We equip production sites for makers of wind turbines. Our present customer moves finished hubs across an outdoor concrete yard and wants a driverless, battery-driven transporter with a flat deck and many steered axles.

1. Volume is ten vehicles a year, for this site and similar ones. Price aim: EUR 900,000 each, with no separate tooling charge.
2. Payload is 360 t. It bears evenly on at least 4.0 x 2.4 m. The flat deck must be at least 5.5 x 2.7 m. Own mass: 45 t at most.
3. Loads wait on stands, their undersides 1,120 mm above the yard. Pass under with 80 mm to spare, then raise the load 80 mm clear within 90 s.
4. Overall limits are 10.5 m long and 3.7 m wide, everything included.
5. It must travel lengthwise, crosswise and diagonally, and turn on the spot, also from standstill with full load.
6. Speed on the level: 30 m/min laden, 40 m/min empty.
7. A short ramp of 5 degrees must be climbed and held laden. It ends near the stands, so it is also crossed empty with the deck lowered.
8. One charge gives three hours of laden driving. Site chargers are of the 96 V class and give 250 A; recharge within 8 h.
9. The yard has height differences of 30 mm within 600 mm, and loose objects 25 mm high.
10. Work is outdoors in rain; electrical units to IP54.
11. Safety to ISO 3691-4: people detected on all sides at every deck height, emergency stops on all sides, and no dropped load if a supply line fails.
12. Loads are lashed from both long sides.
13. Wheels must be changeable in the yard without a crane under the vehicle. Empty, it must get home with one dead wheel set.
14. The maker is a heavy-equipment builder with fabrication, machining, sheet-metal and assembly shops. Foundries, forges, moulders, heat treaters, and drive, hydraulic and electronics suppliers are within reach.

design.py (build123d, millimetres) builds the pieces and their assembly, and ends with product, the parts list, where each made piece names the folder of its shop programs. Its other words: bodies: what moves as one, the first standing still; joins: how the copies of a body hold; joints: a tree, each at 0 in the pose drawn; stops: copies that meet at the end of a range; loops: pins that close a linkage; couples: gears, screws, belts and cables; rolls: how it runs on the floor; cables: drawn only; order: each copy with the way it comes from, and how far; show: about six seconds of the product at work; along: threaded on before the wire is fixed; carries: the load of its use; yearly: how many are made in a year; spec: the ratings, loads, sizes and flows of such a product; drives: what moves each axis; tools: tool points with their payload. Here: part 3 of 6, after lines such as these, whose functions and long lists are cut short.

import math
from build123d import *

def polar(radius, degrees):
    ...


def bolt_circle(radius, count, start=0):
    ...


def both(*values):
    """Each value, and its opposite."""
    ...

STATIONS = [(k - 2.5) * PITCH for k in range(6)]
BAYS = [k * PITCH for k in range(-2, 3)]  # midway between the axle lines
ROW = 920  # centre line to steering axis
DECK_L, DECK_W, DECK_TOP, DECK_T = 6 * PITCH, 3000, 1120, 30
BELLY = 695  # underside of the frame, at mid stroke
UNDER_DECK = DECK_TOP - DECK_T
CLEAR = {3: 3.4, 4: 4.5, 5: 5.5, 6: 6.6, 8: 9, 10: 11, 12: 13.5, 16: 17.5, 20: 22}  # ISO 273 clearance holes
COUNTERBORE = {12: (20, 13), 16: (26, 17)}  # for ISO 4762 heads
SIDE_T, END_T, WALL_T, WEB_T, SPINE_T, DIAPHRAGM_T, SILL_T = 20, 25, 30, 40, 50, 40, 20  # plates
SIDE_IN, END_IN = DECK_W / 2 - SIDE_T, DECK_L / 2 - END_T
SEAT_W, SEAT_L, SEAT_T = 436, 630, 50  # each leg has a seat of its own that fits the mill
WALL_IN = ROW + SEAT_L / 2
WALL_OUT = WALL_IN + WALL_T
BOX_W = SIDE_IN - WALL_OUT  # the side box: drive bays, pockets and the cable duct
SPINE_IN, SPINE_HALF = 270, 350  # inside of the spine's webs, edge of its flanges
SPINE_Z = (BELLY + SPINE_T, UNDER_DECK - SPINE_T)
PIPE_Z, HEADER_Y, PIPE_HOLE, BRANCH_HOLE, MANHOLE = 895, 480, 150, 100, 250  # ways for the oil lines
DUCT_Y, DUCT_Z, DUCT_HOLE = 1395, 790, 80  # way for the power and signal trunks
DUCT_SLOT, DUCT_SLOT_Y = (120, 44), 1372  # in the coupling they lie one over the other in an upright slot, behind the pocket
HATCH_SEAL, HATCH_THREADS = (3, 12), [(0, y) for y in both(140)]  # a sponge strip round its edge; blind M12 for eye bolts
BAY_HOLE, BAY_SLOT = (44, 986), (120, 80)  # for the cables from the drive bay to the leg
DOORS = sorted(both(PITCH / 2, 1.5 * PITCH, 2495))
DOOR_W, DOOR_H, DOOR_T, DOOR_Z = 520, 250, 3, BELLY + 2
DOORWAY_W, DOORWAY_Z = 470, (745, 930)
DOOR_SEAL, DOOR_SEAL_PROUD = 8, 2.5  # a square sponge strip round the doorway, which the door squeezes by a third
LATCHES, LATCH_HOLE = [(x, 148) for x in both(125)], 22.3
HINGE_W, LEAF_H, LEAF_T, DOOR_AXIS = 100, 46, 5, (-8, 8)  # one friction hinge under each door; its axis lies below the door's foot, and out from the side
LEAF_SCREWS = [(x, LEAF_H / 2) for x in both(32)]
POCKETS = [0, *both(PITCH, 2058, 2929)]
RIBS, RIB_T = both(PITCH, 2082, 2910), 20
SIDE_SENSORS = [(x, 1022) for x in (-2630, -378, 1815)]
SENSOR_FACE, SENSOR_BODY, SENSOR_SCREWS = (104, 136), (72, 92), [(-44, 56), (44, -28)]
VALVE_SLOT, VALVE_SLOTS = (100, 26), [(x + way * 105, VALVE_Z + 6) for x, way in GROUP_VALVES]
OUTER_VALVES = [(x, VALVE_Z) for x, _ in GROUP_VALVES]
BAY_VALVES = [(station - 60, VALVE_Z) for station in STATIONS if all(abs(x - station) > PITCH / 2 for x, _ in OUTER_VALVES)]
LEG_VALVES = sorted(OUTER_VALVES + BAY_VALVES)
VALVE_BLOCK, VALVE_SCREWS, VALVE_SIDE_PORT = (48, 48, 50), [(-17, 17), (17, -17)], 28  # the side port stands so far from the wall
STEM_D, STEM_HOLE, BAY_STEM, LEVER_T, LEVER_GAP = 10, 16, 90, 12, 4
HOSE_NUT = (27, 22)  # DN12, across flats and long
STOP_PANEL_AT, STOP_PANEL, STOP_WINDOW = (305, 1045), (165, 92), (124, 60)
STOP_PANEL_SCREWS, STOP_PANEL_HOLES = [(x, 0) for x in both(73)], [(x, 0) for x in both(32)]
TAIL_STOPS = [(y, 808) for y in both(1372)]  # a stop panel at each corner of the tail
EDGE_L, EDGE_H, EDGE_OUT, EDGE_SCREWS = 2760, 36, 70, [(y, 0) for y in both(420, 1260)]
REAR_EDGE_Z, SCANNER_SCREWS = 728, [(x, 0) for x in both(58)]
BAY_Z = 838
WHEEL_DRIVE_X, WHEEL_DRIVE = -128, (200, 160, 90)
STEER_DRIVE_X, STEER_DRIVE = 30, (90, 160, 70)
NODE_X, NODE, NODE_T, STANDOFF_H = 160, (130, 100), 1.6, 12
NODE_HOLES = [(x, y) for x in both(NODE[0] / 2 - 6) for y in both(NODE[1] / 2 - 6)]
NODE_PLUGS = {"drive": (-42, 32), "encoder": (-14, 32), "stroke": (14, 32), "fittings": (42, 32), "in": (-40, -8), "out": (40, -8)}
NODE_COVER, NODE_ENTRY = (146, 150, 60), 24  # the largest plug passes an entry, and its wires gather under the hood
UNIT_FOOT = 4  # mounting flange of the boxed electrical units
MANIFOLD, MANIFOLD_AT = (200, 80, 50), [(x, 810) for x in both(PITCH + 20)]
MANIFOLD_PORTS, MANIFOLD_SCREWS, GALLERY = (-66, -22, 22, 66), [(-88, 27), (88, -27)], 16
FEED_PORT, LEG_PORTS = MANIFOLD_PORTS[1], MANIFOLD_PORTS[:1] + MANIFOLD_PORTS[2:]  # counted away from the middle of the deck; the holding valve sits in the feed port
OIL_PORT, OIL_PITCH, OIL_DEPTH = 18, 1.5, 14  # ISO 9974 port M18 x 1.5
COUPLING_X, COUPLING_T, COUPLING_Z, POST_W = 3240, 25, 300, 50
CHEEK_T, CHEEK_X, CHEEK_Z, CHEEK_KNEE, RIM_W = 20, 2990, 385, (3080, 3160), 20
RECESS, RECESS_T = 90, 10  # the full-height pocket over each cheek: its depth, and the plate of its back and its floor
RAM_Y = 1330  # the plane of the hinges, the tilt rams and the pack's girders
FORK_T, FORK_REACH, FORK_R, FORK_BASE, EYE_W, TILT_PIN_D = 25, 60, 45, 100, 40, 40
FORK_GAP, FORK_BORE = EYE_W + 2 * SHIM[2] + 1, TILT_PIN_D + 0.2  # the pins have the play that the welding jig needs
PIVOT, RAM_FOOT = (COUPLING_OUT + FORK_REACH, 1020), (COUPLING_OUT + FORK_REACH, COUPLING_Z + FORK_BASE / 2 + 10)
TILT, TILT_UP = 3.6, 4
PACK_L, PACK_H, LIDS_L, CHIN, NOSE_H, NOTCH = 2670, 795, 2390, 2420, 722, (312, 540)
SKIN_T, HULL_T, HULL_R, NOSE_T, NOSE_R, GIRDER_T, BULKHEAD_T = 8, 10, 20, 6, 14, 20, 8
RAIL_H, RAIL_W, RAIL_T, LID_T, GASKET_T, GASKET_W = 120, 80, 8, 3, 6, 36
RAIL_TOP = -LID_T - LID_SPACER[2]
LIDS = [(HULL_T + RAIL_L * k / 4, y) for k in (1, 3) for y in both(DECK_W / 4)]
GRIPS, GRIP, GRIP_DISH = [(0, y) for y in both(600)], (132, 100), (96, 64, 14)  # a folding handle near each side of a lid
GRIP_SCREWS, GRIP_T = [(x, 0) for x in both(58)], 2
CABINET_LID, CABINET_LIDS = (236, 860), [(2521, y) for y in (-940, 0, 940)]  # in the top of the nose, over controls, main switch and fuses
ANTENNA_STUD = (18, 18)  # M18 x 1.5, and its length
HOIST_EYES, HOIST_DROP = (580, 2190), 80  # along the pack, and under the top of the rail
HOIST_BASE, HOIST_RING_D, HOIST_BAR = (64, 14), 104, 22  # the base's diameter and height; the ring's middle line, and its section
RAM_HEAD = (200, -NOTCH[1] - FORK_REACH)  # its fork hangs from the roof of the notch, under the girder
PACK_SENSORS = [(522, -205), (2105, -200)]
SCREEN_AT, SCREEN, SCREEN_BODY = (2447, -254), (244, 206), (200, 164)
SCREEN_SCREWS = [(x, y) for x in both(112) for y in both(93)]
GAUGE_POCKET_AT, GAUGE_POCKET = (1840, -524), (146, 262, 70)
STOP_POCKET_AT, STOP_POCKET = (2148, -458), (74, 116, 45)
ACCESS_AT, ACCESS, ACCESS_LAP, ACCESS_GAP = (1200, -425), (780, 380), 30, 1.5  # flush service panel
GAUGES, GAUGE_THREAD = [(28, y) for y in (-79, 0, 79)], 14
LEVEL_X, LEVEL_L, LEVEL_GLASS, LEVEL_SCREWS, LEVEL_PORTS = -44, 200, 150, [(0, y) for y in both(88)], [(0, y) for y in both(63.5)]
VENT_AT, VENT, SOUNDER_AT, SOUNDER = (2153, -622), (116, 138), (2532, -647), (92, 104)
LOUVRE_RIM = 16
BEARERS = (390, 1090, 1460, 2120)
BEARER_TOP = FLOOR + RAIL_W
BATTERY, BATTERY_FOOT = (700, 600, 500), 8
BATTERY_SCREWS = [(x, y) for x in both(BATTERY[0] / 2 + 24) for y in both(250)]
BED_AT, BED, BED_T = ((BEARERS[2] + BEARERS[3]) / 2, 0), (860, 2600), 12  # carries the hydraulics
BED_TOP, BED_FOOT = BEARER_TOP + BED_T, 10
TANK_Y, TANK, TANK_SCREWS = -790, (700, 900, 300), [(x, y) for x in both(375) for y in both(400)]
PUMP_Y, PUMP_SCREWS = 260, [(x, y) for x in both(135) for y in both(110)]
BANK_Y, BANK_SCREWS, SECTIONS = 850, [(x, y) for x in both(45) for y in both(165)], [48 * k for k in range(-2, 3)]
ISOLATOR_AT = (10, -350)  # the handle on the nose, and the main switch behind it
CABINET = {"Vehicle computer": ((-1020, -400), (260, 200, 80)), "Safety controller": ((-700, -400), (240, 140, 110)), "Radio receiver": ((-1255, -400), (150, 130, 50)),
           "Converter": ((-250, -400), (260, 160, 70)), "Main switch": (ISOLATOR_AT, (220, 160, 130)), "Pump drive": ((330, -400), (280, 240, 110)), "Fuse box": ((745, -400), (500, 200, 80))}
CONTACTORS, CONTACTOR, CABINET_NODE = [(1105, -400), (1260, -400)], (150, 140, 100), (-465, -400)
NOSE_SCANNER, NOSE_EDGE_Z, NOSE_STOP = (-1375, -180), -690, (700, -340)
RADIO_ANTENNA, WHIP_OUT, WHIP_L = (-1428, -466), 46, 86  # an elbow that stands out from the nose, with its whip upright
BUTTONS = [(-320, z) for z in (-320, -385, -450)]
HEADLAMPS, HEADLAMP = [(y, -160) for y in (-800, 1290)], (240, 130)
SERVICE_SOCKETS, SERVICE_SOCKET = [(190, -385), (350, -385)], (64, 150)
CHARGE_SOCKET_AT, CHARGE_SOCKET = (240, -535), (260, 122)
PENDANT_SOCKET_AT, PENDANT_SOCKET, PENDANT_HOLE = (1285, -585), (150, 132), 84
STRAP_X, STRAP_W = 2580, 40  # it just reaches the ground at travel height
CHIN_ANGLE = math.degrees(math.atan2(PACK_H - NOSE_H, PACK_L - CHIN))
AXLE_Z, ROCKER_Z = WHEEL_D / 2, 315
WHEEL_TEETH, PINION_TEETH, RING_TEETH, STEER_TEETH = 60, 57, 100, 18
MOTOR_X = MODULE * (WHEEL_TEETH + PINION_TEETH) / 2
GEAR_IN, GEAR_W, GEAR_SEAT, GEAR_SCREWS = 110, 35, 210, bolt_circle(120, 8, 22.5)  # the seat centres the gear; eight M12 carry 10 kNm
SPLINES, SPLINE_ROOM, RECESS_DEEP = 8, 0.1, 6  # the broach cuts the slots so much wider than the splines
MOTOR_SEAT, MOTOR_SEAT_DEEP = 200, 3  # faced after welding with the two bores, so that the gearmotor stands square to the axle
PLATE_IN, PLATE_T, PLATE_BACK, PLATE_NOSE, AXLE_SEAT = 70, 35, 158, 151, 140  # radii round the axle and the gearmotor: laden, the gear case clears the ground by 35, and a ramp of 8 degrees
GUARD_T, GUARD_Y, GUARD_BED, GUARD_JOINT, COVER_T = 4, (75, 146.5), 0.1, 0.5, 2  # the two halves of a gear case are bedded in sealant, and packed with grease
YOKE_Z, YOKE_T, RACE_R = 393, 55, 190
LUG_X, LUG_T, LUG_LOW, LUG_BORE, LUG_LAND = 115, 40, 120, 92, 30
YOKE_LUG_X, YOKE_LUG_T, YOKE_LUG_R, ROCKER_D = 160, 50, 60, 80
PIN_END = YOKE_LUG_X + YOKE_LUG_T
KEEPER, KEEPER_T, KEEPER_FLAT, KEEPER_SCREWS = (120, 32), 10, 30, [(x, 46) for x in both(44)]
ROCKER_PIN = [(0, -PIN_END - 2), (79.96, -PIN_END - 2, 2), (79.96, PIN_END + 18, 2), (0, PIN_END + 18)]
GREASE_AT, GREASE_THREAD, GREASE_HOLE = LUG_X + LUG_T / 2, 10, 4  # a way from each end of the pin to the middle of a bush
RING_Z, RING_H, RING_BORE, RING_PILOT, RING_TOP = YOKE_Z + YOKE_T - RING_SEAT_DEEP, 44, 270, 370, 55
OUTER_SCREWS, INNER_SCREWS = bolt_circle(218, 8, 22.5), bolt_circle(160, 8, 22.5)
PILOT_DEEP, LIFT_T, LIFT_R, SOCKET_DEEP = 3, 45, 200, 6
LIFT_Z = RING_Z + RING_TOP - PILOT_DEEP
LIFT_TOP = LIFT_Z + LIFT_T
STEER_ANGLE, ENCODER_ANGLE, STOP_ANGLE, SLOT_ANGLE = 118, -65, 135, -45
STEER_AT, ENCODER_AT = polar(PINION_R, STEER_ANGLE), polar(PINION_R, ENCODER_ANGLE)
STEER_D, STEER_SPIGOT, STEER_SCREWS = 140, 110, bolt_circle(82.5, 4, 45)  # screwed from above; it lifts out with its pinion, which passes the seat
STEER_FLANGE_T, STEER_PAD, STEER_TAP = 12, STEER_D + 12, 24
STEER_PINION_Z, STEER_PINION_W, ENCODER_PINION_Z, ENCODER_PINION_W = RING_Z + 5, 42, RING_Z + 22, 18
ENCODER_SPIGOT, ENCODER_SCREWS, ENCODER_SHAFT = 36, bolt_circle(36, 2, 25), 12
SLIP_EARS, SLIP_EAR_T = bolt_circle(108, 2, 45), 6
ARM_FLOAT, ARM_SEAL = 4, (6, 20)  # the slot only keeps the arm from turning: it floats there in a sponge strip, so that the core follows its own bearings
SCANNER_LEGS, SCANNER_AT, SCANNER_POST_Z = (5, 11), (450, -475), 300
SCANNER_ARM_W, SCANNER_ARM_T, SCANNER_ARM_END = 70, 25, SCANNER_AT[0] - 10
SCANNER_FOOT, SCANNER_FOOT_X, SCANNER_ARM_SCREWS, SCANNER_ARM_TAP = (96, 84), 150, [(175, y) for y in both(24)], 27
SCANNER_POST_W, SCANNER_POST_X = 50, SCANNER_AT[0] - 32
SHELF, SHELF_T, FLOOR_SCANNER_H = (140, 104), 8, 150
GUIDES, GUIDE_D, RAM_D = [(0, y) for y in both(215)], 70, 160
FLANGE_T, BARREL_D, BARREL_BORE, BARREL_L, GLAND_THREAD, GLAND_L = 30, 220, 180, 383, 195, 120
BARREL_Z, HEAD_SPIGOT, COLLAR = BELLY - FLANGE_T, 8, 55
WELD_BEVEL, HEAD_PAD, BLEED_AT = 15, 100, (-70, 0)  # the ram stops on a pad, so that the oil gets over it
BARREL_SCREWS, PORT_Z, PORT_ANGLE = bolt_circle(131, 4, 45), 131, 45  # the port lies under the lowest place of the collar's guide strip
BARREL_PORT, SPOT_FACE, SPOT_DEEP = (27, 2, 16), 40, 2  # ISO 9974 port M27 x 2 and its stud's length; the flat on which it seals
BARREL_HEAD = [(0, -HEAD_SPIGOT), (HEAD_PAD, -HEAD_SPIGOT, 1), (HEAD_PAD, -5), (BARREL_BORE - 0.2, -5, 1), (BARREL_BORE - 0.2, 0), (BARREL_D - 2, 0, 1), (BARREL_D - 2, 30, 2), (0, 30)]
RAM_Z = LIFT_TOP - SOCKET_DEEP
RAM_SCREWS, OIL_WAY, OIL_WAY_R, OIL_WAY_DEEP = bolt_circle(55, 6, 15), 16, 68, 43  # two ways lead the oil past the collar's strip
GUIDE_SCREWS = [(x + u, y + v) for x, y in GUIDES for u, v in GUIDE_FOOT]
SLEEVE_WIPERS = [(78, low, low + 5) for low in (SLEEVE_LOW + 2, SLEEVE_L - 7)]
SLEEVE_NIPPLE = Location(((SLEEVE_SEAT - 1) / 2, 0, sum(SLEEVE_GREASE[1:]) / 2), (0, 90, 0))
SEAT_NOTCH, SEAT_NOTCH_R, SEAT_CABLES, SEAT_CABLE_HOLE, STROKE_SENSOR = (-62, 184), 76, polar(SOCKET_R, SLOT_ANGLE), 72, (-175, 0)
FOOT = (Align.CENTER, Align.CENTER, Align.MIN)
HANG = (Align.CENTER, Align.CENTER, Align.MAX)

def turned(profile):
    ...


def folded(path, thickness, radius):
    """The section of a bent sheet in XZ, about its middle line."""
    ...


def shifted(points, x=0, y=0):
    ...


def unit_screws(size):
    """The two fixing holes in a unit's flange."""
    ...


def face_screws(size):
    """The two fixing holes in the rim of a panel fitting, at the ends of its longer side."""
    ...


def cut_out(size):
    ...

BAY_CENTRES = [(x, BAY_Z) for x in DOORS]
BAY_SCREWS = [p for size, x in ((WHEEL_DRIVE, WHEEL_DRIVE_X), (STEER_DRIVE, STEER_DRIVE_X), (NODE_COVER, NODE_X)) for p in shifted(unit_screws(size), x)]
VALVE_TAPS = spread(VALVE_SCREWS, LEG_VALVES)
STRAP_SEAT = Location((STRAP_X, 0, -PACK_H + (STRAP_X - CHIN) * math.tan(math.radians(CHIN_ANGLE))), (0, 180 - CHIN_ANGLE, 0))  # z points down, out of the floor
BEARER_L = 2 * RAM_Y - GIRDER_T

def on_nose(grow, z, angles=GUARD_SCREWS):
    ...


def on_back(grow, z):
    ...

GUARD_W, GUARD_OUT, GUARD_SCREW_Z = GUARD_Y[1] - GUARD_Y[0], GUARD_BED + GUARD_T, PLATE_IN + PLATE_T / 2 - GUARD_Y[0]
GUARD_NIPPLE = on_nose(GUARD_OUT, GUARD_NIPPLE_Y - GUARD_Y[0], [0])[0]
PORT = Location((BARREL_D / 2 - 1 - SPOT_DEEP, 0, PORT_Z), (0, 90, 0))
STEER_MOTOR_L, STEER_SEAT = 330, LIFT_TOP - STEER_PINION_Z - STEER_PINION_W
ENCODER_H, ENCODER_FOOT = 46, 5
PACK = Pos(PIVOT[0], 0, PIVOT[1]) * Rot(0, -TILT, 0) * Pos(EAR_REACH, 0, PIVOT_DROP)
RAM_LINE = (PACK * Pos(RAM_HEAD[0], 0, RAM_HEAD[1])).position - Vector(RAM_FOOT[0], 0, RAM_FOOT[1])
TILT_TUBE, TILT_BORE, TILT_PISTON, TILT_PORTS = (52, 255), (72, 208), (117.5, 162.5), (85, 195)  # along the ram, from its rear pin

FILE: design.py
def ram_eye(x):
    with BuildSketch() as sketch:
        with Locations((x, 0)):
            Circle(38)
            Rectangle(112, 50, align=(Align.CENTER, Align.CENTER))
            Circle(TILT_PIN_D / 2 + 0.05, mode=Mode.SUBTRACT)
        with Locations((x + (-38 if x == 0 else 38), 0)):
            Rectangle(40, 80, align=(Align.MAX if x == 0 else Align.MIN, Align.CENTER), mode=Mode.SUBTRACT)
    return sketch.sketch


def make_tilt_barrel():
    """Lies along x, its rear pin along z, its ports toward +y."""
    with BuildPart() as barrel:
        extrude(ram_eye(0), EYE_W / 2, both=True)
        revolve(Rot(0, 90, 0) * turned([(0, TILT_TUBE[0]), (95, TILT_TUBE[0], 3), (95, TILT_TUBE[1], 3), (45.1, TILT_TUBE[1]), (45.1, TILT_BORE[1]), (80, TILT_BORE[1]), (80, TILT_BORE[0]), (0, TILT_BORE[0])]), Axis.X)
        with Locations(*[Location((x, 42, 0), (-90, 0, 0)) for x in TILT_PORTS]):
            Cylinder(14, 22, align=FOOT)
    return barrel.part


def make_tilt_rod():
    with BuildPart() as rod:
        extrude(ram_eye(RAM_LINE.length), EYE_W / 2, both=True)
        revolve(Rot(0, 90, 0) * turned([(0, TILT_PISTON[0]), (79.9, TILT_PISTON[0]), (79.9, TILT_PISTON[1]), (45, TILT_PISTON[1]), (45, RAM_LINE.length - 52), (0, RAM_LINE.length - 52)]), Axis.X)
    return rod.part


# ---------------------------------------------------------------- bought: hydraulics
def screw_in(thread, reach, flats, body, tip):
    """A hexagon fitting: its thread runs down from z = 0, its tip is (diameter, length)."""
    with BuildPart() as fitting:
        Cylinder(thread / 2, reach, align=HANG)
        with BuildSketch():
            RegularPolygon(flats / 2, 6, major_radius=False)
        extrude(amount=body)
        with Locations((0, 0, body)):
            Cylinder(tip[0] / 2, tip[1], align=FOOT)
    return fitting.part


def make_hose_fitting():
    with BuildPart() as fitting:
        add(screw_in(OIL_PORT, 12, 24, 22, (20, 18)))
        Hole(5)
    return fitting.part


ELBOW = (32, 40)  # of the burst valve: out from the spot face, and up to the hose


def make_burst_valve():
    """An elbow, set with its outlet up (toward -x) and locked."""
    with BuildPart() as valve:
        add(screw_in(BARREL_PORT[0], BARREL_PORT[2], 32, 12, (32, ELBOW[0] + 4)))
        with Locations(Location((0, 0, ELBOW[0]), (0, -90, 0))):
            Cylinder(12, ELBOW[1], align=FOOT)
            Cylinder(6, ELBOW[1], align=FOOT, mode=Mode.SUBTRACT)
        with Locations((0, 0, ELBOW[0] + 4)):
            Hole(8, ELBOW[0] + 4 + BARREL_PORT[2])
    return valve.part


def make_port_plug():
    return screw_in(OIL_PORT, 12, 22, 6, (16, 2))


def make_bleed_screw():
    return screw_in(10, 12, 14, 5, (6, 3))


def make_grease_nipple():
    """DIN 71412 A."""
    return screw_in(GREASE_THREAD, 5.5, 11, 4, (6.5, 6.5))


def make_pressure_sensor():
    return screw_in(OIL_PORT, 12, 24, 10, (22, 50))


HOLDING_L, HOLDING_COIL = 92, (0, 88, 42)  # to the hose; the middle of the plug on its coil


def make_holding_valve():
    """Oil passes freely into the manifold, and comes back only while the coil is live. It is drawn open"""
    with BuildPart() as valve:
        add(screw_in(OIL_PORT, 12, 27, 14, (20, HOLDING_L - 14)))
        with Locations((0, 0, HOLDING_COIL[2])):
            Box(36, 40, 56)
            Cylinder(17, HOLDING_COIL[1] - 10, rotation=(-90, 0, 0), align=FOOT)
        with Locations(HOLDING_COIL):
            Box(28, 20, 28)
        Hole(5)
    return valve.part


VALVE_BACK = WALL_T + VALVE_BLOCK[2]


def leg_valve(stem):
    """An angle valve behind the wall, whose face lies on z = 0: one port opposite the stem, one on +x, each with its hose's nut."""
    ports = [Plane.XY.offset(-VALVE_BACK).rotated((180, 0, 0)), Plane((VALVE_BLOCK[0] / 2, 0, -WALL_T - VALVE_SIDE_PORT), z_dir=(1, 0, 0))]
    with BuildPart() as valve:
        with Locations((0, 0, -WALL_T)):
            Box(*VALVE_BLOCK, align=HANG)
            Cylinder(STEM_D / 2, WALL_T + stem, align=FOOT)
        for port in ports:
            with BuildSketch(port):
                RegularPolygon(HOSE_NUT[0] / 2, 6, major_radius=False)
            extrude(amount=HOSE_NUT[1])
            with Locations(port.location * Pos(0, 0, HOSE_NUT[1])):
                Cylinder(6, HOSE_NUT[1] + VALVE_BLOCK[0] / 2 + 4, align=HANG, mode=Mode.SUBTRACT)
        with Locations(*VALVE_SCREWS):
            Hole(CLEAR[6] / 2)
    return valve.part


def valve_lever(up, down):
    with BuildPart() as lever:
        with BuildSketch():
            with Locations((0, (up - down) / 2)):
                SlotOverall(up + down, 22, rotation=90)
            Circle(STEM_D / 2 - 0.02, mode=Mode.SUBTRACT)
        extrude(amount=LEVER_T)
    return lever.part


def footed(size, screws, thick, bolt=10):
    """A unit's foot plate, with its fixing holes."""
    with BuildPart() as foot:
        Box(*size, thick, align=FOOT)
        with Locations(*screws):
            Hole(CLEAR[bolt] / 2)
    return foot.part


TANK_PORTS = [(-150, TANK[1] / 2 + 25, 45), (150, TANK[1] / 2 + 25, 240)]  # suction, return
LEVEL_SWITCH = (0, -40, TANK[2] + 40)  # the plug of the float switch in the lid


def make_oil_tank():
    length, wide, high = TANK
    with BuildPart() as tank:
        Box(*TANK, align=FOOT)
        fillet(tank.edges().filter_by(Axis.Z), 25)
        with Locations((0, 0, 4)):
            Box(length - 20, wide - 20, high - 4, align=FOOT, mode=Mode.SUBTRACT)
        add(footed((length + 90, wide - 50), TANK_SCREWS, BED_FOOT))
        with Locations((0, 0, high)):
            Box(length + 16, wide + 16, 8, align=FOOT)
            with Locations((150, wide / 2 - 130)):
                Cylinder(60, 95, align=FOOT)  # return filter
            with Locations((-200, 130 - wide / 2)):
                Cylinder(40, 60, align=FOOT)  # filler and breather
        with Locations(LEVEL_SWITCH):
            Cylinder(15, LEVEL_SWITCH[2] - high, align=HANG)
        with Locations(*[Location(p, (90, 0, 0)) for p in TANK_PORTS]):
            Cylinder(24, 30, align=FOOT)
    return tank.part


PUMP_AXIS, PUMP_PORTS, PUMP_PLUG = 140, [(-330, y, 140) for y in both(55)], (60, 0, 300)


def make_pump_set():
    with BuildPart() as pump:
        add(footed((320, 260), PUMP_SCREWS, BED_FOOT))
        Box(220, 150, 60, align=FOOT)
        revolve(Pos(0, 0, PUMP_AXIS) * Rot(0, 90, 0) * turned([(0, -280), (130, -280), (190, -190), (190, -115), (230, -115), (230, 115), (190, 115), (190, 230, 20), (0, 230)]), Axis((0, 0, PUMP_AXIS), (1, 0, 0)))
        with Locations((-330, 0, PUMP_AXIS)):
            Box(100, 110, 120)  # gear pump
        with Locations(PUMP_PLUG):
            Box(110, 110, 70, align=HANG)  # terminal box
    return pump.part


BANK_H, TEE = 120, (28, 12)  # the gauge branch of a lift section's port: out and up


def make_valve_bank():
    with BuildPart() as bank:
        add(footed((130, 360), BANK_SCREWS, BED_FOOT))
        Box(130, 290, BANK_H, align=FOOT)
        with Locations(*[(0, y, 70) for y in SECTIONS]):
            Cylinder(20, 290, rotation=(0, 90, 0))  # solenoids
        with Locations(*[(-30, y, BANK_H) for y in SECTIONS], (30, SECTIONS[-1], BANK_H)):
            Cylinder(13, 20, align=FOOT)  # work ports: one for each lift group, two for the tilt
        with Locations(*[Location((-30, y, BANK_H + TEE[1]), (0, -90, 0)) for y in SECTIONS[:len(GAUGES)]]):
            Cylinder(5, TEE[0], align=FOOT)
    return bank.part


def make_pressure_gauge():
    with BuildPart() as gauge:
        revolve(turned([(0, -22), (GAUGE_THREAD, -22), (GAUGE_THREAD, 0), (62, 0), (62, 26), (68, 26), (68, 34, 1.5), (58, 34), (58, 31), (0, 31)]), Axis.Z)
    return gauge.part


def make_level_gauge():
    with BuildPart() as gauge:
        with BuildSketch():
            SlotOverall(LEVEL_L, 34, rotation=90)
        extrude(amount=8)
        with BuildSketch():
            SlotOverall(LEVEL_GLASS, 24, rotation=90)
        extrude(amount=22)
        with Locations(*LEVEL_SCREWS):
            Hole(CLEAR[6] / 2)
    return gauge.part


# ---------------------------------------------------------------- bought: electrics and fittings
BATTERY_PLUGS, BATTERY_PLUG = [(x, 0, BATTERY[2] + 20) for x in (280, 160, 40)], (60, 60, 40)  # plus, minus, management


def make_battery():
    length, wide, high = BATTERY
    with BuildPart() as battery:
        Box(length, wide - 16, high, align=FOOT)
        fillet(battery.edges().filter_by(Axis.Z), 20)
        add(footed((length + 90, wide - 40), BATTERY_SCREWS, BATTERY_FOOT, 8))
        with Locations((0, 0, high - 60)):
            Box(length + 12, wide, 8)  # the lid's flange
        with Locations(*BATTERY_PLUGS):
            Box(*BATTERY_PLUG)
    return battery.part


PLUG_H = 14


def unit_plugs(size, count, way=1):
    """Tips of the plugs on a boxed unit: on top, or with a way of -1 underneath."""
    return [((k - (count - 1) / 2) * min(50, (size[0] - 64) / max(count - 1, 1)), way * (size[1] / 2 - 16 + PLUG_H), size[2] / 2) for k in range(count)]


def boxed(size, plugs, fins=0, under=0, plug=20):
    """An electrical unit on its flange, with plugs on top and underneath, and fins or a cover in front."""
    wide, high, deep = size
    with BuildPart() as unit:
        add(footed((wide, high), unit_screws(size), UNIT_FOOT, 6))
        Box(wide, high - 32, deep, align=FOOT)
        if fins:
            with Locations((0, 0, deep)), GridLocations(wide / (fins + 1), 1, fins, 1):
                Box(wide / (fins + 1) / 2, high - 32, 10, align=HANG, mode=Mode.SUBTRACT)
        with Locations(*[Location(p, (90, 0, 0)) for p in unit_plugs(size, plugs)], *[Location(p, (-90, 0, 0)) for p in unit_plugs(size, under, -1)]):
            Cylinder(plug / 2, PLUG_H, align=FOOT)
    return unit.part


BUS_BLOCK = 70  # width of the drive's supply terminals, which lie in the line of the trunk


def make_wheel_drive():
    with BuildPart() as drive:
        add(boxed(WHEEL_DRIVE, 4, 9, plug=26))
        with Locations((0, DUCT_Z - BAY_Z, WHEEL_DRIVE[2] - 10)):
            Box(BUS_BLOCK, 32, DUCT_Y - WALL_OUT - WHEEL_DRIVE[2] + 32, align=FOOT)
    return drive.part


def make_steering_drive():
    return boxed(STEER_DRIVE, 2, 4)


def make_node_cover():
    """A clear hood with a gasket in its foot, and a split cable entry over each of the board's sockets."""
    wide, high, deep = NODE_COVER
    with BuildPart() as cover:
        add(footed((wide, high), unit_screws(NODE_COVER), UNIT_FOOT, 6))
        Box(wide, high - 32, deep, align=FOOT)
        Box(wide - 6, high - 38, deep - 3, align=FOOT, mode=Mode.SUBTRACT)
        with Locations(*[(x, y, deep) for x, y in NODE_PLUGS.values()]):
            Cylinder(NODE_ENTRY / 2 + 1.5, 4, align=FOOT)
            Hole(NODE_ENTRY / 2)
    return cover.part


PLUGS = {"Vehicle computer": 5, "Safety controller": 8, "Radio receiver": 1, "Converter": 3, "Main switch": 4, "Pump drive": 6, "Fuse box": 14}
PLUGS_UNDER, POWER_PLUG, SWITCH_SHAFT = {"Main switch": 5, "Fuse box": 1, "Vehicle computer": 3, "Radio receiver": 1, "Safety controller": 4}, 30, 8


def cabinet_unit(name, fins=0, plug=20):
    return boxed(CABINET[name][1], PLUGS[name], fins, PLUGS_UNDER.get(name, 0), plug)


def make_main_switch():
    """Its square shaft reaches across the cabinet, into the handle on the nose."""
    with BuildPart() as switch:
        add(cabinet_unit("Main switch", plug=POWER_PLUG))
        Box(SWITCH_SHAFT, SWITCH_SHAFT, PACK_L - LIDS_L - BULKHEAD_T - 2, align=FOOT)
    return switch.part


def make_contactor():
    return boxed(CONTACTOR, 3, under=2, plug=POWER_PLUG)


def make_satellite_antenna():
    """A dome with a gasket in its foot; the coaxial lead leaves through its stud."""
    with BuildPart() as dome:
        Cylinder(32, 22, align=FOOT)
        fillet(dome.edges().sort_by(Axis.Z)[-1], 11)
        Cylinder(ANTENNA_STUD[0] / 2, ANTENNA_STUD[1], align=HANG)
    return dome.part


def make_radio_antenna():
    """A round foot, a neck with a knuckle, and the whip."""
    stud, reach = ANTENNA_STUD
    with BuildPart() as whip:
        revolve(turned([(0, -reach), (stud, -reach), (stud, 0), (34, 0), (34, 8, 2), (16, 8), (16, WHIP_OUT), (0, WHIP_OUT)]), Axis.Z)
        with Locations((0, 0, WHIP_OUT)):
            Cylinder(12, 20, rotation=(0, 90, 0))
            Cone(7, 5, WHIP_L, rotation=(-90, 0, 0), align=FOOT)
        fillet(whip.edges().sort_by(Axis.Y)[-1], 3)
    return whip.part


def make_stroke_sensor():
    with BuildPart() as sensor:
        revolve(turned([(0, 0), (18, 0, 0.5), (18, SEAT_T), (26, SEAT_T), (26, SEAT_T + 6), (16, SEAT_T + 6), (16, SEAT_T + 30), (0, SEAT_T + 30)]), Axis.Z)
    return sensor.part


SENSOR_DEEP, RIM_T = 50, 4


def make_side_sensor():
    with BuildPart() as sensor:
        with BuildSketch():
            RectangleRounded(*SENSOR_FACE, 5)
        extrude(amount=RIM_T)
        with BuildSketch():
            RectangleRounded(SENSOR_BODY[0] - 2, SENSOR_BODY[1] - 2, 10)
        extrude(amount=-SENSOR_DEEP)
        with Locations((0, 10, RIM_T)):
            Cone(28, 22, 8, align=FOOT)
        with Locations(*SENSOR_SCREWS):
            Hole(CLEAR[6] / 2)
    return sensor.part


def make_sensor_lamp():
    with BuildPart() as lens:
        with BuildSketch(Plane.XY.offset(RIM_T)):
            with Locations((0, -SENSOR_FACE[1] / 2 + 14)):
                RectangleRounded(76, 24, 8)
        extrude(amount=12, taper=10)
    return lens.part


def make_scanner():
    with BuildPart() as scanner:
        add(footed((136, 170), SCANNER_SCREWS, RIM_T, 6))
        with Locations((0, 48, 0)):
            Box(96, 70, 50, align=FOOT)
        with Locations(Location((0, 13, 22), (90, 0, 0))):
            Cone(40, 30, 70, align=FOOT)
        with Locations((0, -70, 0)):
            Box(84, 26, 50, align=FOOT)
        split(bisect_by=Plane.XY)
    return scanner.part


def make_floor_scanner():
    """Hangs by its flange, on z = 0; the beam leaves the cone."""
    with BuildPart() as scanner:
        add(footed((136, SHELF[1]), SCANNER_SCREWS, RIM_T, 6))
        Box(100, SHELF[1], 80, align=FOOT)
        with Locations((0, 0, 80)):
            Cone(50, 38, FLOOR_SCANNER_H - 80, align=FOOT)
    return scanner.part


def panel_fitting(size, proud, deep=0):
    """A rim on z = 0, a face that stands proud of it, and a body behind the panel."""
    with BuildPart() as fitting:
        with BuildSketch():
            RectangleRounded(*size, 6)
        extrude(amount=RIM_T)
        with BuildSketch():
            RectangleRounded(*[s - (2 * LOUVRE_RIM + 4 if s == max(size) else 12) for s in size], 4)
        extrude(amount=RIM_T + proud)
        if deep:
            with BuildSketch():
                RectangleRounded(*[s - 2 for s in cut_out(size)], 5)
            extrude(amount=-deep)
        with Locations(*face_screws(size)):
            Hole(CLEAR[6] / 2)
    return fitting.part


FITTING_DEEP = 40


def louvre(size):
    with BuildPart() as vent:
        add(panel_fitting(size, 3, FITTING_DEEP))
        with Locations((0, 0, RIM_T + 3)), GridLocations(1, 12, 1, int(cut_out(size)[1] // 12)):
            Box(cut_out(size)[0] - 8, 6, 12, align=HANG, mode=Mode.SUBTRACT)
    return vent.part


def make_headlamp():
    with BuildPart() as lamp:
        add(panel_fitting(HEADLAMP, 3, FITTING_DEEP))
        with Locations((0, 0, RIM_T + 3)), GridLocations(96, 1, 2, 1):
            Cone(20, 42, 26, align=HANG, mode=Mode.SUBTRACT)  # reflectors
    return lamp.part


FLAP_T, FLAP_PIN, SERVICE_MOUTH, CHARGE_MOUTH, PENDANT_MOUTH = 5, 5, (54, 54, 16), (212, 88, 14), (100, 100, 12)  # each mouth: wide, high, and proud of the panel
SERVICE_DROP = 28  # of the mouth under the middle of its flange


def mouth_outline(mouth, grow=0):
    wide, high = (size + 2 * grow for size in mouth[:2])
    with BuildSketch() as sketch:
        Circle(wide / 2) if wide == high else RectangleRounded(wide, high, 20 + grow)
    return sketch.sketch


def socket_mouth(mouth, contacts, d):
    """A collar round the contacts, with the two ears of the flap's hinge over it."""
    wide, high, proud = mouth
    with BuildPart() as collar:
        extrude(mouth_outline(mouth), proud)
        with Locations(*[(x, high / 2 + FLAP_PIN + 1) for x in both(wide / 5 + 3)]):
            Box(6, 2 * FLAP_PIN, proud + 1, align=FOOT)
            with Locations((0, 0, proud + 1)):
                Cylinder(FLAP_PIN, 6, rotation=(0, 90, 0))
        extrude(Pos(0, 0, RIM_T) * mouth_outline(mouth, -5), proud, mode=Mode.SUBTRACT)
        with Locations(*contacts):
            Cylinder(d / 2, proud - 3, align=FOOT)
    return collar.part


def socket_flap(mouth):
    """Its spring holds it shut on the collar; it has a knuckle above and a thumb tab below."""
    wide, high, proud = mouth
    with BuildPart() as flap:
        extrude(Pos(0, 0, proud) * mouth_outline(mouth), FLAP_T)
        chamfer(flap.faces().sort_by(Axis.Z)[-1].edges(), 2)
        with BuildSketch(Plane.XY.offset(proud)):
            RectangleRounded(wide / 4, high + 2 * FLAP_PIN, 2)
        extrude(amount=FLAP_T + 2)
        with Locations((0, high / 2 + FLAP_PIN + 1, proud + 1)):
            Cylinder(FLAP_PIN, 2 * wide / 5, rotation=(0, 90, 0))
    return flap.part


def make_service_socket():
    """A tall flange, with a rain hood over the round mouth."""
    with BuildPart() as socket:
        with BuildSketch():
            RectangleRounded(*SERVICE_SOCKET, 16)
        extrude(amount=RIM_T)
        with Locations((0, -SERVICE_DROP)):
            add(socket_mouth(SERVICE_MOUTH, bolt_circle(10, 4, 45), 4))
        with BuildSketch(Plane.YZ):
            Polygon((14, 0), (56, 0), (56, RIM_T + 2), (14, SERVICE_MOUTH[2]), align=None)
        extrude(amount=SERVICE_MOUTH[0] / 2 - 4, both=True)
        with Locations(*face_screws(SERVICE_SOCKET)):
            Hole(CLEAR[6] / 2)
    return socket.part


def make_charging_socket():
    """Two poles, and the pilot between them."""
    with BuildPart() as socket:
        add(panel_fitting(CHARGE_SOCKET, 0, FITTING_DEEP))
        add(socket_mouth(CHARGE_MOUTH, [(x, 0) for x in both(50)], 30))
        Cylinder(4, CHARGE_MOUTH[2] - 5, align=FOOT)
    return socket.part


def make_pendant_socket():
    with BuildPart() as socket:
        with BuildSketch():
            SlotOverall(*PENDANT_SOCKET)
        extrude(amount=RIM_T)
        Cylinder(PENDANT_HOLE / 2 - 1, FITTING_DEEP, align=HANG)
        add(socket_mouth(PENDANT_MOUTH, bolt_circle(30, 11) + bolt_circle(14, 5), 4))
        with Locations(*face_screws(PENDANT_SOCKET)):
            Hole(CLEAR[6] / 2)
    return socket.part


def make_screen_frame():
    with BuildPart() as screen:
        with BuildSketch():
            RectangleRounded(*SCREEN, 6)
        extrude(amount=RIM_T)
        with BuildSketch():
            RectangleRounded(SCREEN_BODY[0] - 2, SCREEN_BODY[1] - 2, 5)
        extrude(amount=-FITTING_DEEP)
        with Locations(*SCREEN_SCREWS):
            Hole(CLEAR[6] / 2)
    return screen.part

def make_screen_glass():
    with BuildPart() as glass:
        with BuildSketch(Plane.XY.offset(RIM_T)):
            Rectangle(SCREEN[0] - 14, SCREEN[1] - 14)
            with Locations(*SCREEN_SCREWS):
                Circle(8, mode=Mode.SUBTRACT)
        extrude(amount=4)
    return glass.part


CONTROL_REACH = 20  # threaded neck of the 22 mm controls


def control(front):
    with BuildPart() as part:
        revolve(turned([(0, -CONTROL_REACH), (22, -CONTROL_REACH, 0.5), (22, 0), *front]), Axis.Z)
    return part.part


def make_stop_button():
    return control([(29.5, 0), (29.5, 11), (20, 11), (20, 20), (40, 20), (40, 32), (28, 39), (0, 39)])


def make_push_button():
    return control([(29.5, 0), (29.5, 10, 1), (23, 10), (23, 14, 1), (0, 14)])


def make_isolator_handle():
    with BuildPart() as handle:
        add(control([(66, 0), (66, 14, 3), (0, 14)]))
        Box(16, 78, 34, align=FOOT)
        Box(SWITCH_SHAFT + 0.4, SWITCH_SHAFT + 0.4, CONTROL_REACH, align=HANG, mode=Mode.SUBTRACT)
    return handle.part


CONTACTS_L = 40


def make_contact_block():
    """Its fixing ring bears on the back of the panel, at z = 0."""
    with BuildPart() as block:
        Cylinder(14.5, 8, align=HANG)
        with Locations((0, 0, -8)):
            Box(30, 38, CONTACTS_L - 8, align=HANG)
        Cylinder(11, CONTROL_REACH, align=HANG, mode=Mode.SUBTRACT)
    return block.part


def make_latch():
    with BuildPart() as latch:
        revolve(turned([(0, -18), (22, -18, 0.5), (22, 0), (34, 0), (34, 3), (28, 6), (0, 6)]), Axis.Z)
        with Locations((0, 0, 6)):
            Box(46, 10, 10, align=FOOT)  # wing
    return latch.part


def make_latch_cam():
    """Its nut bears on the back of the door at z = 0; the tongue reaches up behind the side plate."""
    with BuildPart() as cam:
        Cylinder(15, SIDE_T + 4, align=HANG)
        with BuildSketch(Plane.XY.offset(-SIDE_T - 4)):
            with Locations((0, 44)):
                SlotOverall(110, 22, rotation=90)
        extrude(amount=4)
        Cylinder(11, 17, align=HANG, mode=Mode.SUBTRACT)
    return cam.part


KNUCKLE, HINGE_PIN, KNUCKLE_W, BRACKET_T = 5, 5, 60, 5  # radius, diameter, width of the middle one
BRACKET_TOP = BELLY - DOOR_Z


def make_hinge_leaf():
    """Lies on the door, with the middle knuckle."""
    with BuildPart() as leaf:
        with BuildSketch(Plane.XY.offset(DOOR_T)):
            RectangleRounded(HINGE_W, LEAF_H, 3, align=(Align.CENTER, Align.MIN))
            Rectangle(KNUCKLE_W, -DOOR_AXIS[0], align=(Align.CENTER, Align.MAX))
        extrude(amount=LEAF_T)
        with Locations(Location((0, *DOOR_AXIS), (0, 90, 0))):
            Cylinder(KNUCKLE, KNUCKLE_W)
            Cylinder(HINGE_PIN / 2 + 0.03, KNUCKLE_W, mode=Mode.SUBTRACT)
        with Locations(*LEAF_SCREWS):
            Hole(CLEAR[6] / 2)
    return leaf.part


def make_hinge_bracket():
    """Screwed under the side plate's edge, with the outer knuckles and the pin; the open door hangs against its lip."""
    (down, out), low, face = DOOR_AXIS, BRACKET_TOP - BRACKET_T, DOOR_T - 0.5
    with BuildPart() as bracket:
        with BuildSketch(Plane.YZ):
            Polygon((BRACKET_TOP, -SIDE_T), (BRACKET_TOP, face), (-18, face), (-18, out), (-24, out), (-24, -2), (low, -2), (low, -SIDE_T), align=None)
        extrude(amount=HINGE_W / 2, both=True)
        with BuildSketch(*[Plane.YZ.offset(x) for x in (-HINGE_W / 2, KNUCKLE_W / 2 + 0.1)]):
            with Locations(DOOR_AXIS):
                Circle(KNUCKLE)
                Rectangle(2 * KNUCKLE - 2, out, align=(Align.CENTER, Align.MAX))
        extrude(amount=(HINGE_W - KNUCKLE_W) / 2 - 0.1)
        with Locations(Location((0, down, out), (0, 90, 0))):
            Cylinder(HINGE_PIN / 2, HINGE_W)
        with Locations(*[Location((x, low, -SIDE_T / 2), (90, 0, 0)) for x, _ in LEAF_SCREWS]):
            Hole(CLEAR[6] / 2, BRACKET_T)
    return bracket.part


def make_lid_handle():
    """A dish on its gasketed flange, with the bail folded into it"""
    long, wide, deep = GRIP_DISH
    with BuildPart() as handle:
        with BuildSketch():
            RectangleRounded(*GRIP, 8)
        extrude(amount=GRIP_T)
        with BuildSketch():
            RectangleRounded(long, wide, 8)
        extrude(amount=-deep)
        with BuildSketch(Plane.XY.offset(GRIP_T)):
            RectangleRounded(long - 4, wide - 4, 6)
        extrude(amount=-deep, mode=Mode.SUBTRACT)
        with BuildSketch(Plane.XY.offset(GRIP_T - deep)):
            RectangleRounded(long - 8, wide - 8, 6)
            with Locations((0, 8)):
                Rectangle(long - 24, wide - 8, mode=Mode.SUBTRACT)
        extrude(amount=8)
        with Locations(*GRIP_SCREWS):
            Hole(CLEAR[6] / 2)
    return handle.part


def make_hoist_swivel():
    """Its base bears on the rail, and its head keeps the ring's boss."""
    d, high = HOIST_BASE
    with BuildPart() as swivel:
        revolve(turned([(0, -30), (20, -30, 1.5), (20, 0), (d, 0), (d, high, 2), (22, high), (22, high + 16), (32, high + 16), (32, high + 28, 1.5), (0, high + 28)]), Axis.Z)
        with BuildSketch(Plane.XY.offset(high + 28)):
            RegularPolygon(6, 6, major_radius=False)
        extrude(amount=-9, mode=Mode.SUBTRACT)
    return swivel.part


def make_hoist_ring():
    """A forged eye that stands out from the rail, and turns on the swivel into the line of the sling."""
    low = HOIST_BASE[1]
    with BuildPart() as eye:
        with Locations((0, 0, low + 4 + (HOIST_RING_D + HOIST_BAR) / 2)):
            Torus(HOIST_RING_D / 2, HOIST_BAR / 2, rotation=(0, 90, 90))
        revolve(turned([(0, low), (52, low), (44, low + 28), (0, low + 28)]), Axis.Z)
        revolve(turned([(0, low), (22.1, low), (22.1, low + 15.9), (33, low + 15.9), (33, low + 40), (0, low + 40)]), Axis.Z, mode=Mode.SUBTRACT)
    return eye.part


EDGE_FOOT, EDGE_SLOT = 8, 6  # the rail's holes are slots: they take up the scatter of the threads, and its growth in the sun


def make_safety_edge():
    with BuildPart() as edge:
        with BuildSketch(Plane.YZ) as section:
            Rectangle(EDGE_H, EDGE_OUT, align=(Align.CENTER, Align.MIN))
            fillet(section.vertices().group_by(Axis.Y)[-1], EDGE_H / 2 - 1)
        extrude(amount=EDGE_L / 2, both=True)
        for wide, low in ((CLEAR[6], 0), (14, EDGE_FOOT)):
            with BuildSketch(Plane.XY.offset(low)):
                with Locations(*EDGE_SCREWS):
                    SlotCenterToCenter(EDGE_SLOT, wide)
            extrude(amount=EDGE_OUT, mode=Mode.SUBTRACT)
    return edge.part


def make_static_strap():
    """Its tab lies under the pack's floor on z = 0; the strap hangs plumb, and its end brushes the ground."""
    lean, root = CHIN_ANGLE + TILT, (22, RIM_T / 2)
    drop = (PACK * STRAP_SEAT * Pos(root[0], 0, root[1])).position.Z - 0.5
    (ground,) = shifted([polar(drop, 90 - lean)], *root)
    with BuildPart() as strap:
        extrude(folded([(-16, root[1]), root, ground], RIM_T, 12), STRAP_W / 2, both=True)
        Hole(CLEAR[6] / 2, 2 * RIM_T)
    return strap.part


# ---------------------------------------------------------------- where the copies lie
def along(y):
    """Stands a plate in a plane of constant y: its x is the product's, its y is up, its z points to -y."""
    return Pos(0, y, 0) * Rot(90, 0, 0)


def across(x):
    """Stands a plate in a plane of constant x: its x is the product's y, its y is up, its z points to +x."""
    return Location(Plane.YZ.offset(x))


def on(frames, points=((0, 0),), z=0, turn=(0, 0, 0)):
    """A place at each point of each frame."""
    return [frame * Location((x, y, z), turn) for frame in frames for x, y in points]


def within(frames, *places):
    return [frame * place for frame in frames for place in places]


OVER = (180, 0, 0)
HALVES = [Location(), Rot(0, 0, 180)]  # near and far side; also the two halves of a bogie
LEGS = within(HALVES, *[Pos(x, -ROW, 0) for x in STATIONS])
TRAINS = within(within(LEGS, *HALVES), Pos(0, 0, AXLE_Z) * Rot(90, 0, 0))  # z runs out along the axle
ROCKERS = within(within(LEGS, *HALVES), Pos(0, 0, ROCKER_Z) * across(0))  # z runs out along the rocker pin
MOTORS = on(TRAINS, [(MOTOR_X, 0)], PLATE_IN + MOTOR_SEAT_DEEP)
GUARDS, SLEEVES = on(TRAINS, z=GUARD_Y[0]), on(LEGS, GUIDES, BELLY)
CYLINDERS = on(LEGS, z=BARREL_Z)
BARRELS = on(CYLINDERS, turn=(0, 0, PORT_ANGLE))
STEER_MOTORS, ENCODERS = on(LEGS, [STEER_AT], LIFT_TOP, OVER), on(LEGS, [ENCODER_AT], LIFT_TOP, OVER)
SIDE_FACES, WALL_FACES, SPINE_FACES = (within(HALVES, along(-y)) for y in (DECK_W / 2, WALL_OUT, SPINE_IN + SPINE_T))
DOOR_FACES, BAY_FACES = on(SIDE_FACES, [(x, DOOR_Z) for x in DOORS]), on(WALL_FACES, BAY_CENTRES)
BOXES = within(HALVES, Pos(0, -WALL_OUT - BOX_W / 2, 0))
MANIFOLDS = on(SPINE_FACES, MANIFOLD_AT)
MANIFOLD_WAYS = [math.copysign(1, x) for _ in SPINE_FACES for x, _ in MANIFOLD_AT]
VALVE_WAYS = {x: math.copysign(1, station - x) for station, (x, _) in zip(STATIONS, LEG_VALVES)}  # a valve's side port points to the middle of its leg
TAIL, COUPLING = Rot(0, 0, 180) * across(DECK_L / 2), Pos((DECK_L / 2 + COUPLING_X) / 2, 0, 0)
STOP_PANELS = on(SIDE_FACES, [STOP_PANEL_AT]) + on([TAIL], TAIL_STOPS)
NEAR, FAR, NOSE, BULKHEAD = PACK * along(-DECK_W / 2), PACK * Rot(0, 0, 180) * along(-DECK_W / 2), PACK * across(PACK_L), PACK * across(LIDS_L + BULKHEAD_T)
BED_FACE = PACK * Pos(*BED_AT, BED_TOP)
SENSORS = on(SIDE_FACES, SIDE_SENSORS) + on([NEAR], PACK_SENSORS) + on([FAR], [(-x, z) for x, z in PACK_SENSORS])
NODES = on(BAY_FACES, [(NODE_X, 0)]) + on([BULKHEAD], [CABINET_NODE])
GAUGE_FLOOR = NEAR * Pos(*GAUGE_POCKET_AT, -SKIN_T - GAUGE_POCKET[2])
STOP_FLOORS = [face * Pos(s * STOP_POCKET_AT[0], STOP_POCKET_AT[1], -SKIN_T - STOP_POCKET[2]) for face, s in ((NEAR, 1), (FAR, -1))]
STOPS = on(STOP_PANELS, STOP_PANEL_HOLES[:1], DOOR_T) + STOP_FLOORS + on([NOSE], [NOSE_STOP])
RESETS, STARTS, ISOLATOR = on(STOP_PANELS, STOP_PANEL_HOLES[1:], DOOR_T), on([NOSE], BUTTONS), on([NOSE], [ISOLATOR_AT])
VENTS = on([NEAR], [VENT_AT]) + on([FAR], [(-VENT_AT[0], VENT_AT[1])])
ACCESSES = on([NEAR], [ACCESS_AT]) + on([FAR], [(-ACCESS_AT[0], ACCESS_AT[1])])
EDGES, SCANNERS = on([TAIL], [(0, REAR_EDGE_Z)]) + on([NOSE], [(0, NOSE_EDGE_Z)]), on([NOSE], [NOSE_SCANNER])
SCANNING = [LEGS[k] for k in SCANNER_LEGS]
FLOOR_SCANNERS = on(SCANNING, [SCANNER_AT], SCANNER_POST_Z - SHELF_T, OVER)
EYES = on([NEAR], [(x, RAIL_TOP - HOIST_DROP) for x in HOIST_EYES]) + on([FAR], [(-x, RAIL_TOP - HOIST_DROP) for x in HOIST_EYES])
HINGES = [along(y) * Pos(*PIVOT) for y in both(RAM_Y)]
RAM_FEET = [along(y) * Pos(*RAM_FOOT) for y in both(RAM_Y)]
RAM_HEADS = [PACK * along(y) * Location((*RAM_HEAD, 0), (0, 0, -90)) for y in both(RAM_Y)]
TILT_RAMS = on(RAM_FEET, turn=(0, 0, math.degrees(math.atan2(RAM_LINE.Z, RAM_LINE.X))))
FORKS = HINGES + RAM_FEET + RAM_HEADS
PINS = [fork * Rot(180 * (k % 2), 0, 0) * Pos(0, 0, -FORK_GAP / 2 - FORK_T) for k, fork in enumerate(FORKS)]  # the heads lie inboard
BEARER_PLACES = [PACK * Pos(x, 0, BEARER_TOP) * Rot(0, 0, 180 * (k % 2)) * Location(Plane((-RAIL_H / 2, -BEARER_L / 2, 0), (0, 1, 0), (-1, 0, 0))) for k, x in enumerate(BEARERS)]


def valve_places(points):
    return within(WALL_FACES, *[Location((x, z, 0), (0, 0, 90 - 90 * VALVE_WAYS[x])) for x, z in points])


def meshing(angle):
    """How far a pinion at that angle is turned, so that a gap meets the ring's tooth."""
    return angle + 180 + 180 / STEER_TEETH + angle * RING_TEETH / STEER_TEETH


DIAPHRAGMS = [across(x + side - DIAPHRAGM_T / 2) for x in STATIONS for side in both((SEAT_W + WEB_T) / 2)]
CROSS_WEBS = within(HALVES, *[across(x + side - WEB_T / 2) for x in STATIONS for side in both((SEAT_W + WEB_T) / 2)])
INNER_WALLS, SPINE_WEBS, COUPLING_WALLS = within(HALVES, along(-WALL_IN)), within(HALVES, along(-SPINE_IN)), [Rot(0, 0, 180) * across(-DECK_L / 2), across(COUPLING_X)]
STEER_SHAFTS, WHEEL_PINIONS = on(STEER_MOTORS, turn=(0, 0, -meshing(STEER_ANGLE))), on(TRAINS, [(MOTOR_X, 0)], GEAR_IN)
LID_FACES, CABINET_FACES = on([PACK], LIDS), on([PACK], CABINET_LIDS, -RAIL_TOP)
GRIP_FACES = on(LID_FACES, GRIPS)
PLACES = {
    # frame
    "Deck plate": [Pos(0, 0, UNDER_DECK)],
    "Spine flange": [Pos(0, 0, BELLY), Pos(0, 0, SPINE_Z[1])],
    "Spine web": SPINE_WEBS,
    "Diaphragm": DIAPHRAGMS,
    "Cross web": CROSS_WEBS,
    "Leg seat": on(LEGS, z=BELLY),
    "Inner wall": INNER_WALLS,
    "Side sill": on(BOXES, z=BELLY),
    "Side plate": within(HALVES, along(-SIDE_IN)),
    "Tail plate": on([TAIL], z=-END_T),
    "Head plate": [across(END_IN)],
    "Pocket": on(BOXES, [(x, 0) for x in POCKETS]),
    "Lashing rib": within(BOXES, *[across(x - RIB_T / 2) for x in RIBS]),
    "Lashing lug": within(HALVES, Pos(0, 70 - DECK_W / 2, 0) * across(-RIB_T / 2)),
    "Coupling cheek": [along(y + CHEEK_T / 2) for y in both(RAM_Y)],
    "Outer cheek": [along(y + CHEEK_T / 2) for y in both(SIDE_IN - CHEEK_T / 2)],
    "Recess floor": on([COUPLING], [(0, y) for y in both((DECK_W - RECESS) / 2)], BELLY),
    "Recess back": [COUPLING * along(y + RECESS_T / 2) for y in both(DECK_W / 2 - RECESS - RECESS_T / 2)],
    "Cheek rim": [along(y + SIDE_T / 2) for y in both(SIDE_IN + SIDE_T / 2)],
    "Coupling cap": on([COUPLING], z=UNDER_DECK),
    "Coupling plate": [across(COUPLING_X)],
    "Coupling post": on([across(COUPLING_X)], [(y, 0) for y in both((DECK_W - POST_W) / 2)]),
    "Fork lug": within(FORKS, Pos(0, 0, -FORK_GAP / 2 - FORK_T), Pos(0, 0, FORK_GAP / 2)),
    "Stem grommet": on(SIDE_FACES, OUTER_VALVES, -SIDE_T),
    "Slot plug": on(SIDE_FACES, VALVE_SLOTS),
    "Web grommet": on(CROSS_WEBS, [(-HEADER_Y, PIPE_Z)]) + on(DIAPHRAGMS, [(0, PIPE_Z)]),
    "Branch grommet": on(SPINE_WEBS, [(x, PIPE_Z + 35) for x in BAYS]),
    "Wall grommet": on(INNER_WALLS, [(x, DUCT_Z) for x in BAYS]),
    "Bay grommet": on(INNER_WALLS, [(x + BAY_HOLE[0], BAY_HOLE[1]) for x in STATIONS]),
    "Pipe grommet": on(COUPLING_WALLS, [(0, PIPE_Z)]),
    "Duct grommet": on(COUPLING_WALLS, [(y, DUCT_Z) for y in both(DUCT_SLOT_Y)], turn=(0, 0, 90)),
    "Hatch": on(LEGS, z=UNDER_DECK),
    "Hatch seal": on(LEGS, z=DECK_TOP - HATCH_SEAL[1] - 1),
    "Door": DOOR_FACES,
    "Door seal": on(SIDE_FACES, [(x, sum(DOORWAY_Z) / 2) for x in DOORS], DOOR_SEAL_PROUD - DOOR_SEAL),
    "Hinge leaf": DOOR_FACES,
    "Hinge bracket": DOOR_FACES,
    "Leaf screw": on(DOOR_FACES, LEAF_SCREWS, DOOR_T + LEAF_T),
    "Bracket screw": on(DOOR_FACES, [(x, BRACKET_TOP - BRACKET_T) for x, _ in LEAF_SCREWS], -SIDE_T / 2, (90, 0, 0)),
    "Latch": on(DOOR_FACES, LATCHES, DOOR_T),
    "Latch cam": on(DOOR_FACES, LATCHES),
    "Wheel drive": on(BAY_FACES, [(WHEEL_DRIVE_X, 0)]),
    "Steering drive": on(BAY_FACES, [(STEER_DRIVE_X, 0)]),
    "Drive screw": on(BAY_FACES, BAY_SCREWS, UNIT_FOOT),
    "Node board": on(NODES, z=STANDOFF_H),
    "Node cover": NODES,
    "Standoff": on(NODES, NODE_HOLES),
    "Board screw": on(NODES, NODE_HOLES, STANDOFF_H + NODE_T),
    "Manifold": MANIFOLDS,
    "Manifold screw": on(MANIFOLDS, MANIFOLD_SCREWS, MANIFOLD[2]),
    "Holding valve": [block * Pos(way * FEED_PORT, 0, MANIFOLD[2]) for block, way in zip(MANIFOLDS, MANIFOLD_WAYS)],
    "Hose fitting": [block * Pos(way * x, 0, MANIFOLD[2]) for block, way in zip(MANIFOLDS, MANIFOLD_WAYS) for x in LEG_PORTS],
    "Port plug": within(MANIFOLDS, Location((MANIFOLD[0] / 2, 0, MANIFOLD[2] / 2), (0, 90, 0))),
    "Pressure sensor": within(MANIFOLDS, Location((-MANIFOLD[0] / 2, 0, MANIFOLD[2] / 2), (0, -90, 0))),
    "Group valve": valve_places(OUTER_VALVES),
    "Bay valve": valve_places(BAY_VALVES),
    "Valve screw": on(WALL_FACES, VALVE_TAPS, -VALVE_BACK, OVER),
    "Valve lever": on(SIDE_FACES, OUTER_VALVES, LEVER_GAP),
    "Bay lever": on(WALL_FACES, BAY_VALVES, BAY_STEM - LEVER_T),
    "Stop panel": STOP_PANELS,
    "Stop panel screw": on(STOP_PANELS, STOP_PANEL_SCREWS, DOOR_T),
    "Side sensor": SENSORS,
    "Sensor lamp": SENSORS,
    "Sensor screw": on(SENSORS, SENSOR_SCREWS, RIM_T),
    "Safety edge": EDGES,
    "Edge screw": on(EDGES, EDGE_SCREWS, EDGE_FOOT),
    "Scanner": SCANNERS,
    "Floor scanner": FLOOR_SCANNERS,
    "Scanner screw": on(FLOOR_SCANNERS + SCANNERS, SCANNER_SCREWS, RIM_T),
    "Stop button": STOPS,
    "Reset button": RESETS,
    "Start button": STARTS,
    "Isolator handle": ISOLATOR,
    "Isolator nut": on(ISOLATOR, z=-NOSE_T, turn=OVER),
    "Contact block": on(STOPS[:len(STOP_PANELS)] + RESETS + STOP_FLOORS, z=-DOOR_T) + on(STOPS[-1:] + STARTS, z=-NOSE_T),
    # lift cylinder and leg
    "Barrel": BARRELS,
    "Barrel head": on(CYLINDERS, z=BARREL_L),
    "Bleed screw": on(CYLINDERS, [BLEED_AT], BARREL_L + BARREL_HEAD[-1][1]),
    "Barrel clamp": CYLINDERS,
    "Gland": CYLINDERS,
    "Rod seal": CYLINDERS,
    "Wiper": CYLINDERS,
    "Gland O-ring": CYLINDERS,
    "Back-up ring": CYLINDERS,
    "Gland strip": CYLINDERS,
    "Burst valve": within(BARRELS, PORT),
    "Barrel screw": on(LEGS, BARREL_SCREWS, BELLY + SEAT_T),
    "Guide sleeve": SLEEVES,
    "Sleeve wiper": within(SLEEVES, *[Pos(0, 0, low) for _, low, _ in SLEEVE_WIPERS]),
    "Sleeve nipple": within(SLEEVES, SLEEVE_NIPPLE),
    "Stroke sensor": on(LEGS, [STROKE_SENSOR], BELLY),
    "Seat grommet": on(LEGS, [SEAT_CABLES], BELLY),
    "Ram": on(LEGS, z=RAM_Z),
    "Collar strip": on(LEGS, z=RAM_Z),
    "Ram screw": on(LEGS, RAM_SCREWS, LIFT_Z + PILOT_DEEP, OVER),
    "Guide rod": on(LEGS, GUIDES, RAM_Z),
    "Guide screw": on(LEGS, GUIDE_SCREWS, LIFT_Z + COUNTERBORE[16][1], OVER),
    "Lift plate": on(LEGS, z=LIFT_Z),
    "Slip core": LEGS,
    "Arm seal": on(LEGS, z=LIFT_TOP - ARM_SEAL[1] - 1),
    "Scanner arm": on(SCANNING, z=LIFT_TOP),
    "Scanner arm screw": on(SCANNING, SCANNER_ARM_SCREWS, LIFT_TOP + SCANNER_ARM_T),
    "Scanner post": within(SCANNING, Pos(0, SCANNER_AT[1], 0) * across(SCANNER_POST_X - SCANNER_ARM_T / 2)),
    "Scanner shelf": on(SCANNING, [SCANNER_AT], SCANNER_POST_Z - SHELF_T),
    "Inner race": on(LEGS, z=RING_Z),
    "Inner race screw": on(LEGS, INNER_SCREWS, LIFT_TOP),
    "Steering motor": STEER_MOTORS,
    "Steering motor screw": on(LEGS, shifted(STEER_SCREWS, *STEER_AT), LIFT_TOP + STEER_FLANGE_T),
    "Steering shaft": STEER_SHAFTS,
    "Steering pinion": on(STEER_SHAFTS, z=STEER_SEAT),
    "Steering clip": on(STEER_SHAFTS, z=STEER_SEAT + STEER_PINION_W - RECESS_DEEP + 0.05),
    "Encoder": ENCODERS,
    "Encoder screw": on(LEGS, shifted(ENCODER_SCREWS, *ENCODER_AT), LIFT_TOP + ENCODER_FOOT),
    "Encoder shaft": on(ENCODERS, turn=(0, 0, -meshing(ENCODER_ANGLE))),
    "Encoder pinion": on(LEGS, [ENCODER_AT], ENCODER_PINION_Z, (0, 0, meshing(ENCODER_ANGLE))),
    "Encoder clip": on(LEGS, [ENCODER_AT], ENCODER_PINION_Z - 1.05),
    # yoke and carrier
    "Outer race": on(LEGS, z=RING_Z),
    "Outer race screw": on(LEGS, OUTER_SCREWS, RING_Z + RING_H - COUNTERBORE[16][1]),
    "Yoke plate": on(LEGS, z=YOKE_Z),
    "Stop block": on(LEGS, z=YOKE_Z + YOKE_T, turn=(0, 0, STOP_ANGLE)),
    "Slip housing": LEGS,
    "Slip ring screw": on(LEGS, SLIP_EARS, YOKE_Z + YOKE_T + SLIP_EAR_T),
    "Yoke lug": on(ROCKERS, z=YOKE_LUG_X),
    "Rocker pin": ROCKERS[::2],
    "Grease nipple": within(ROCKERS[::2], Location((0, 0, ROCKER_PIN[0][1]), OVER), Pos(0, 0, ROCKER_PIN[-1][1])),
    "Keeper": on(ROCKERS[::2], z=PIN_END),
    "Keeper screw": on(ROCKERS[::2], KEEPER_SCREWS, PIN_END + KEEPER_T),
    "Carrier lug": on(ROCKERS, z=LUG_X),
    "Rocker bush": on(ROCKERS, z=LUG_X),
    "Drive plate": on(TRAINS, z=PLATE_IN),
    "Gear guard": GUARDS,
    "Guard cover": on(GUARDS, z=GUARD_W),
    "Back guard": GUARDS,
    "Back cover": on(GUARDS, z=GUARD_W),
    "Guard screw": within(GUARDS, *on_back(GUARD_OUT, GUARD_SCREW_Z), *on_nose(GUARD_OUT, GUARD_SCREW_Z)),
    "Guard nipple": within(GUARDS, GUARD_NIPPLE),
    "Axle": TRAINS[::2],
    "Wheel motor": MOTORS,
    "Motor cover": MOTORS,
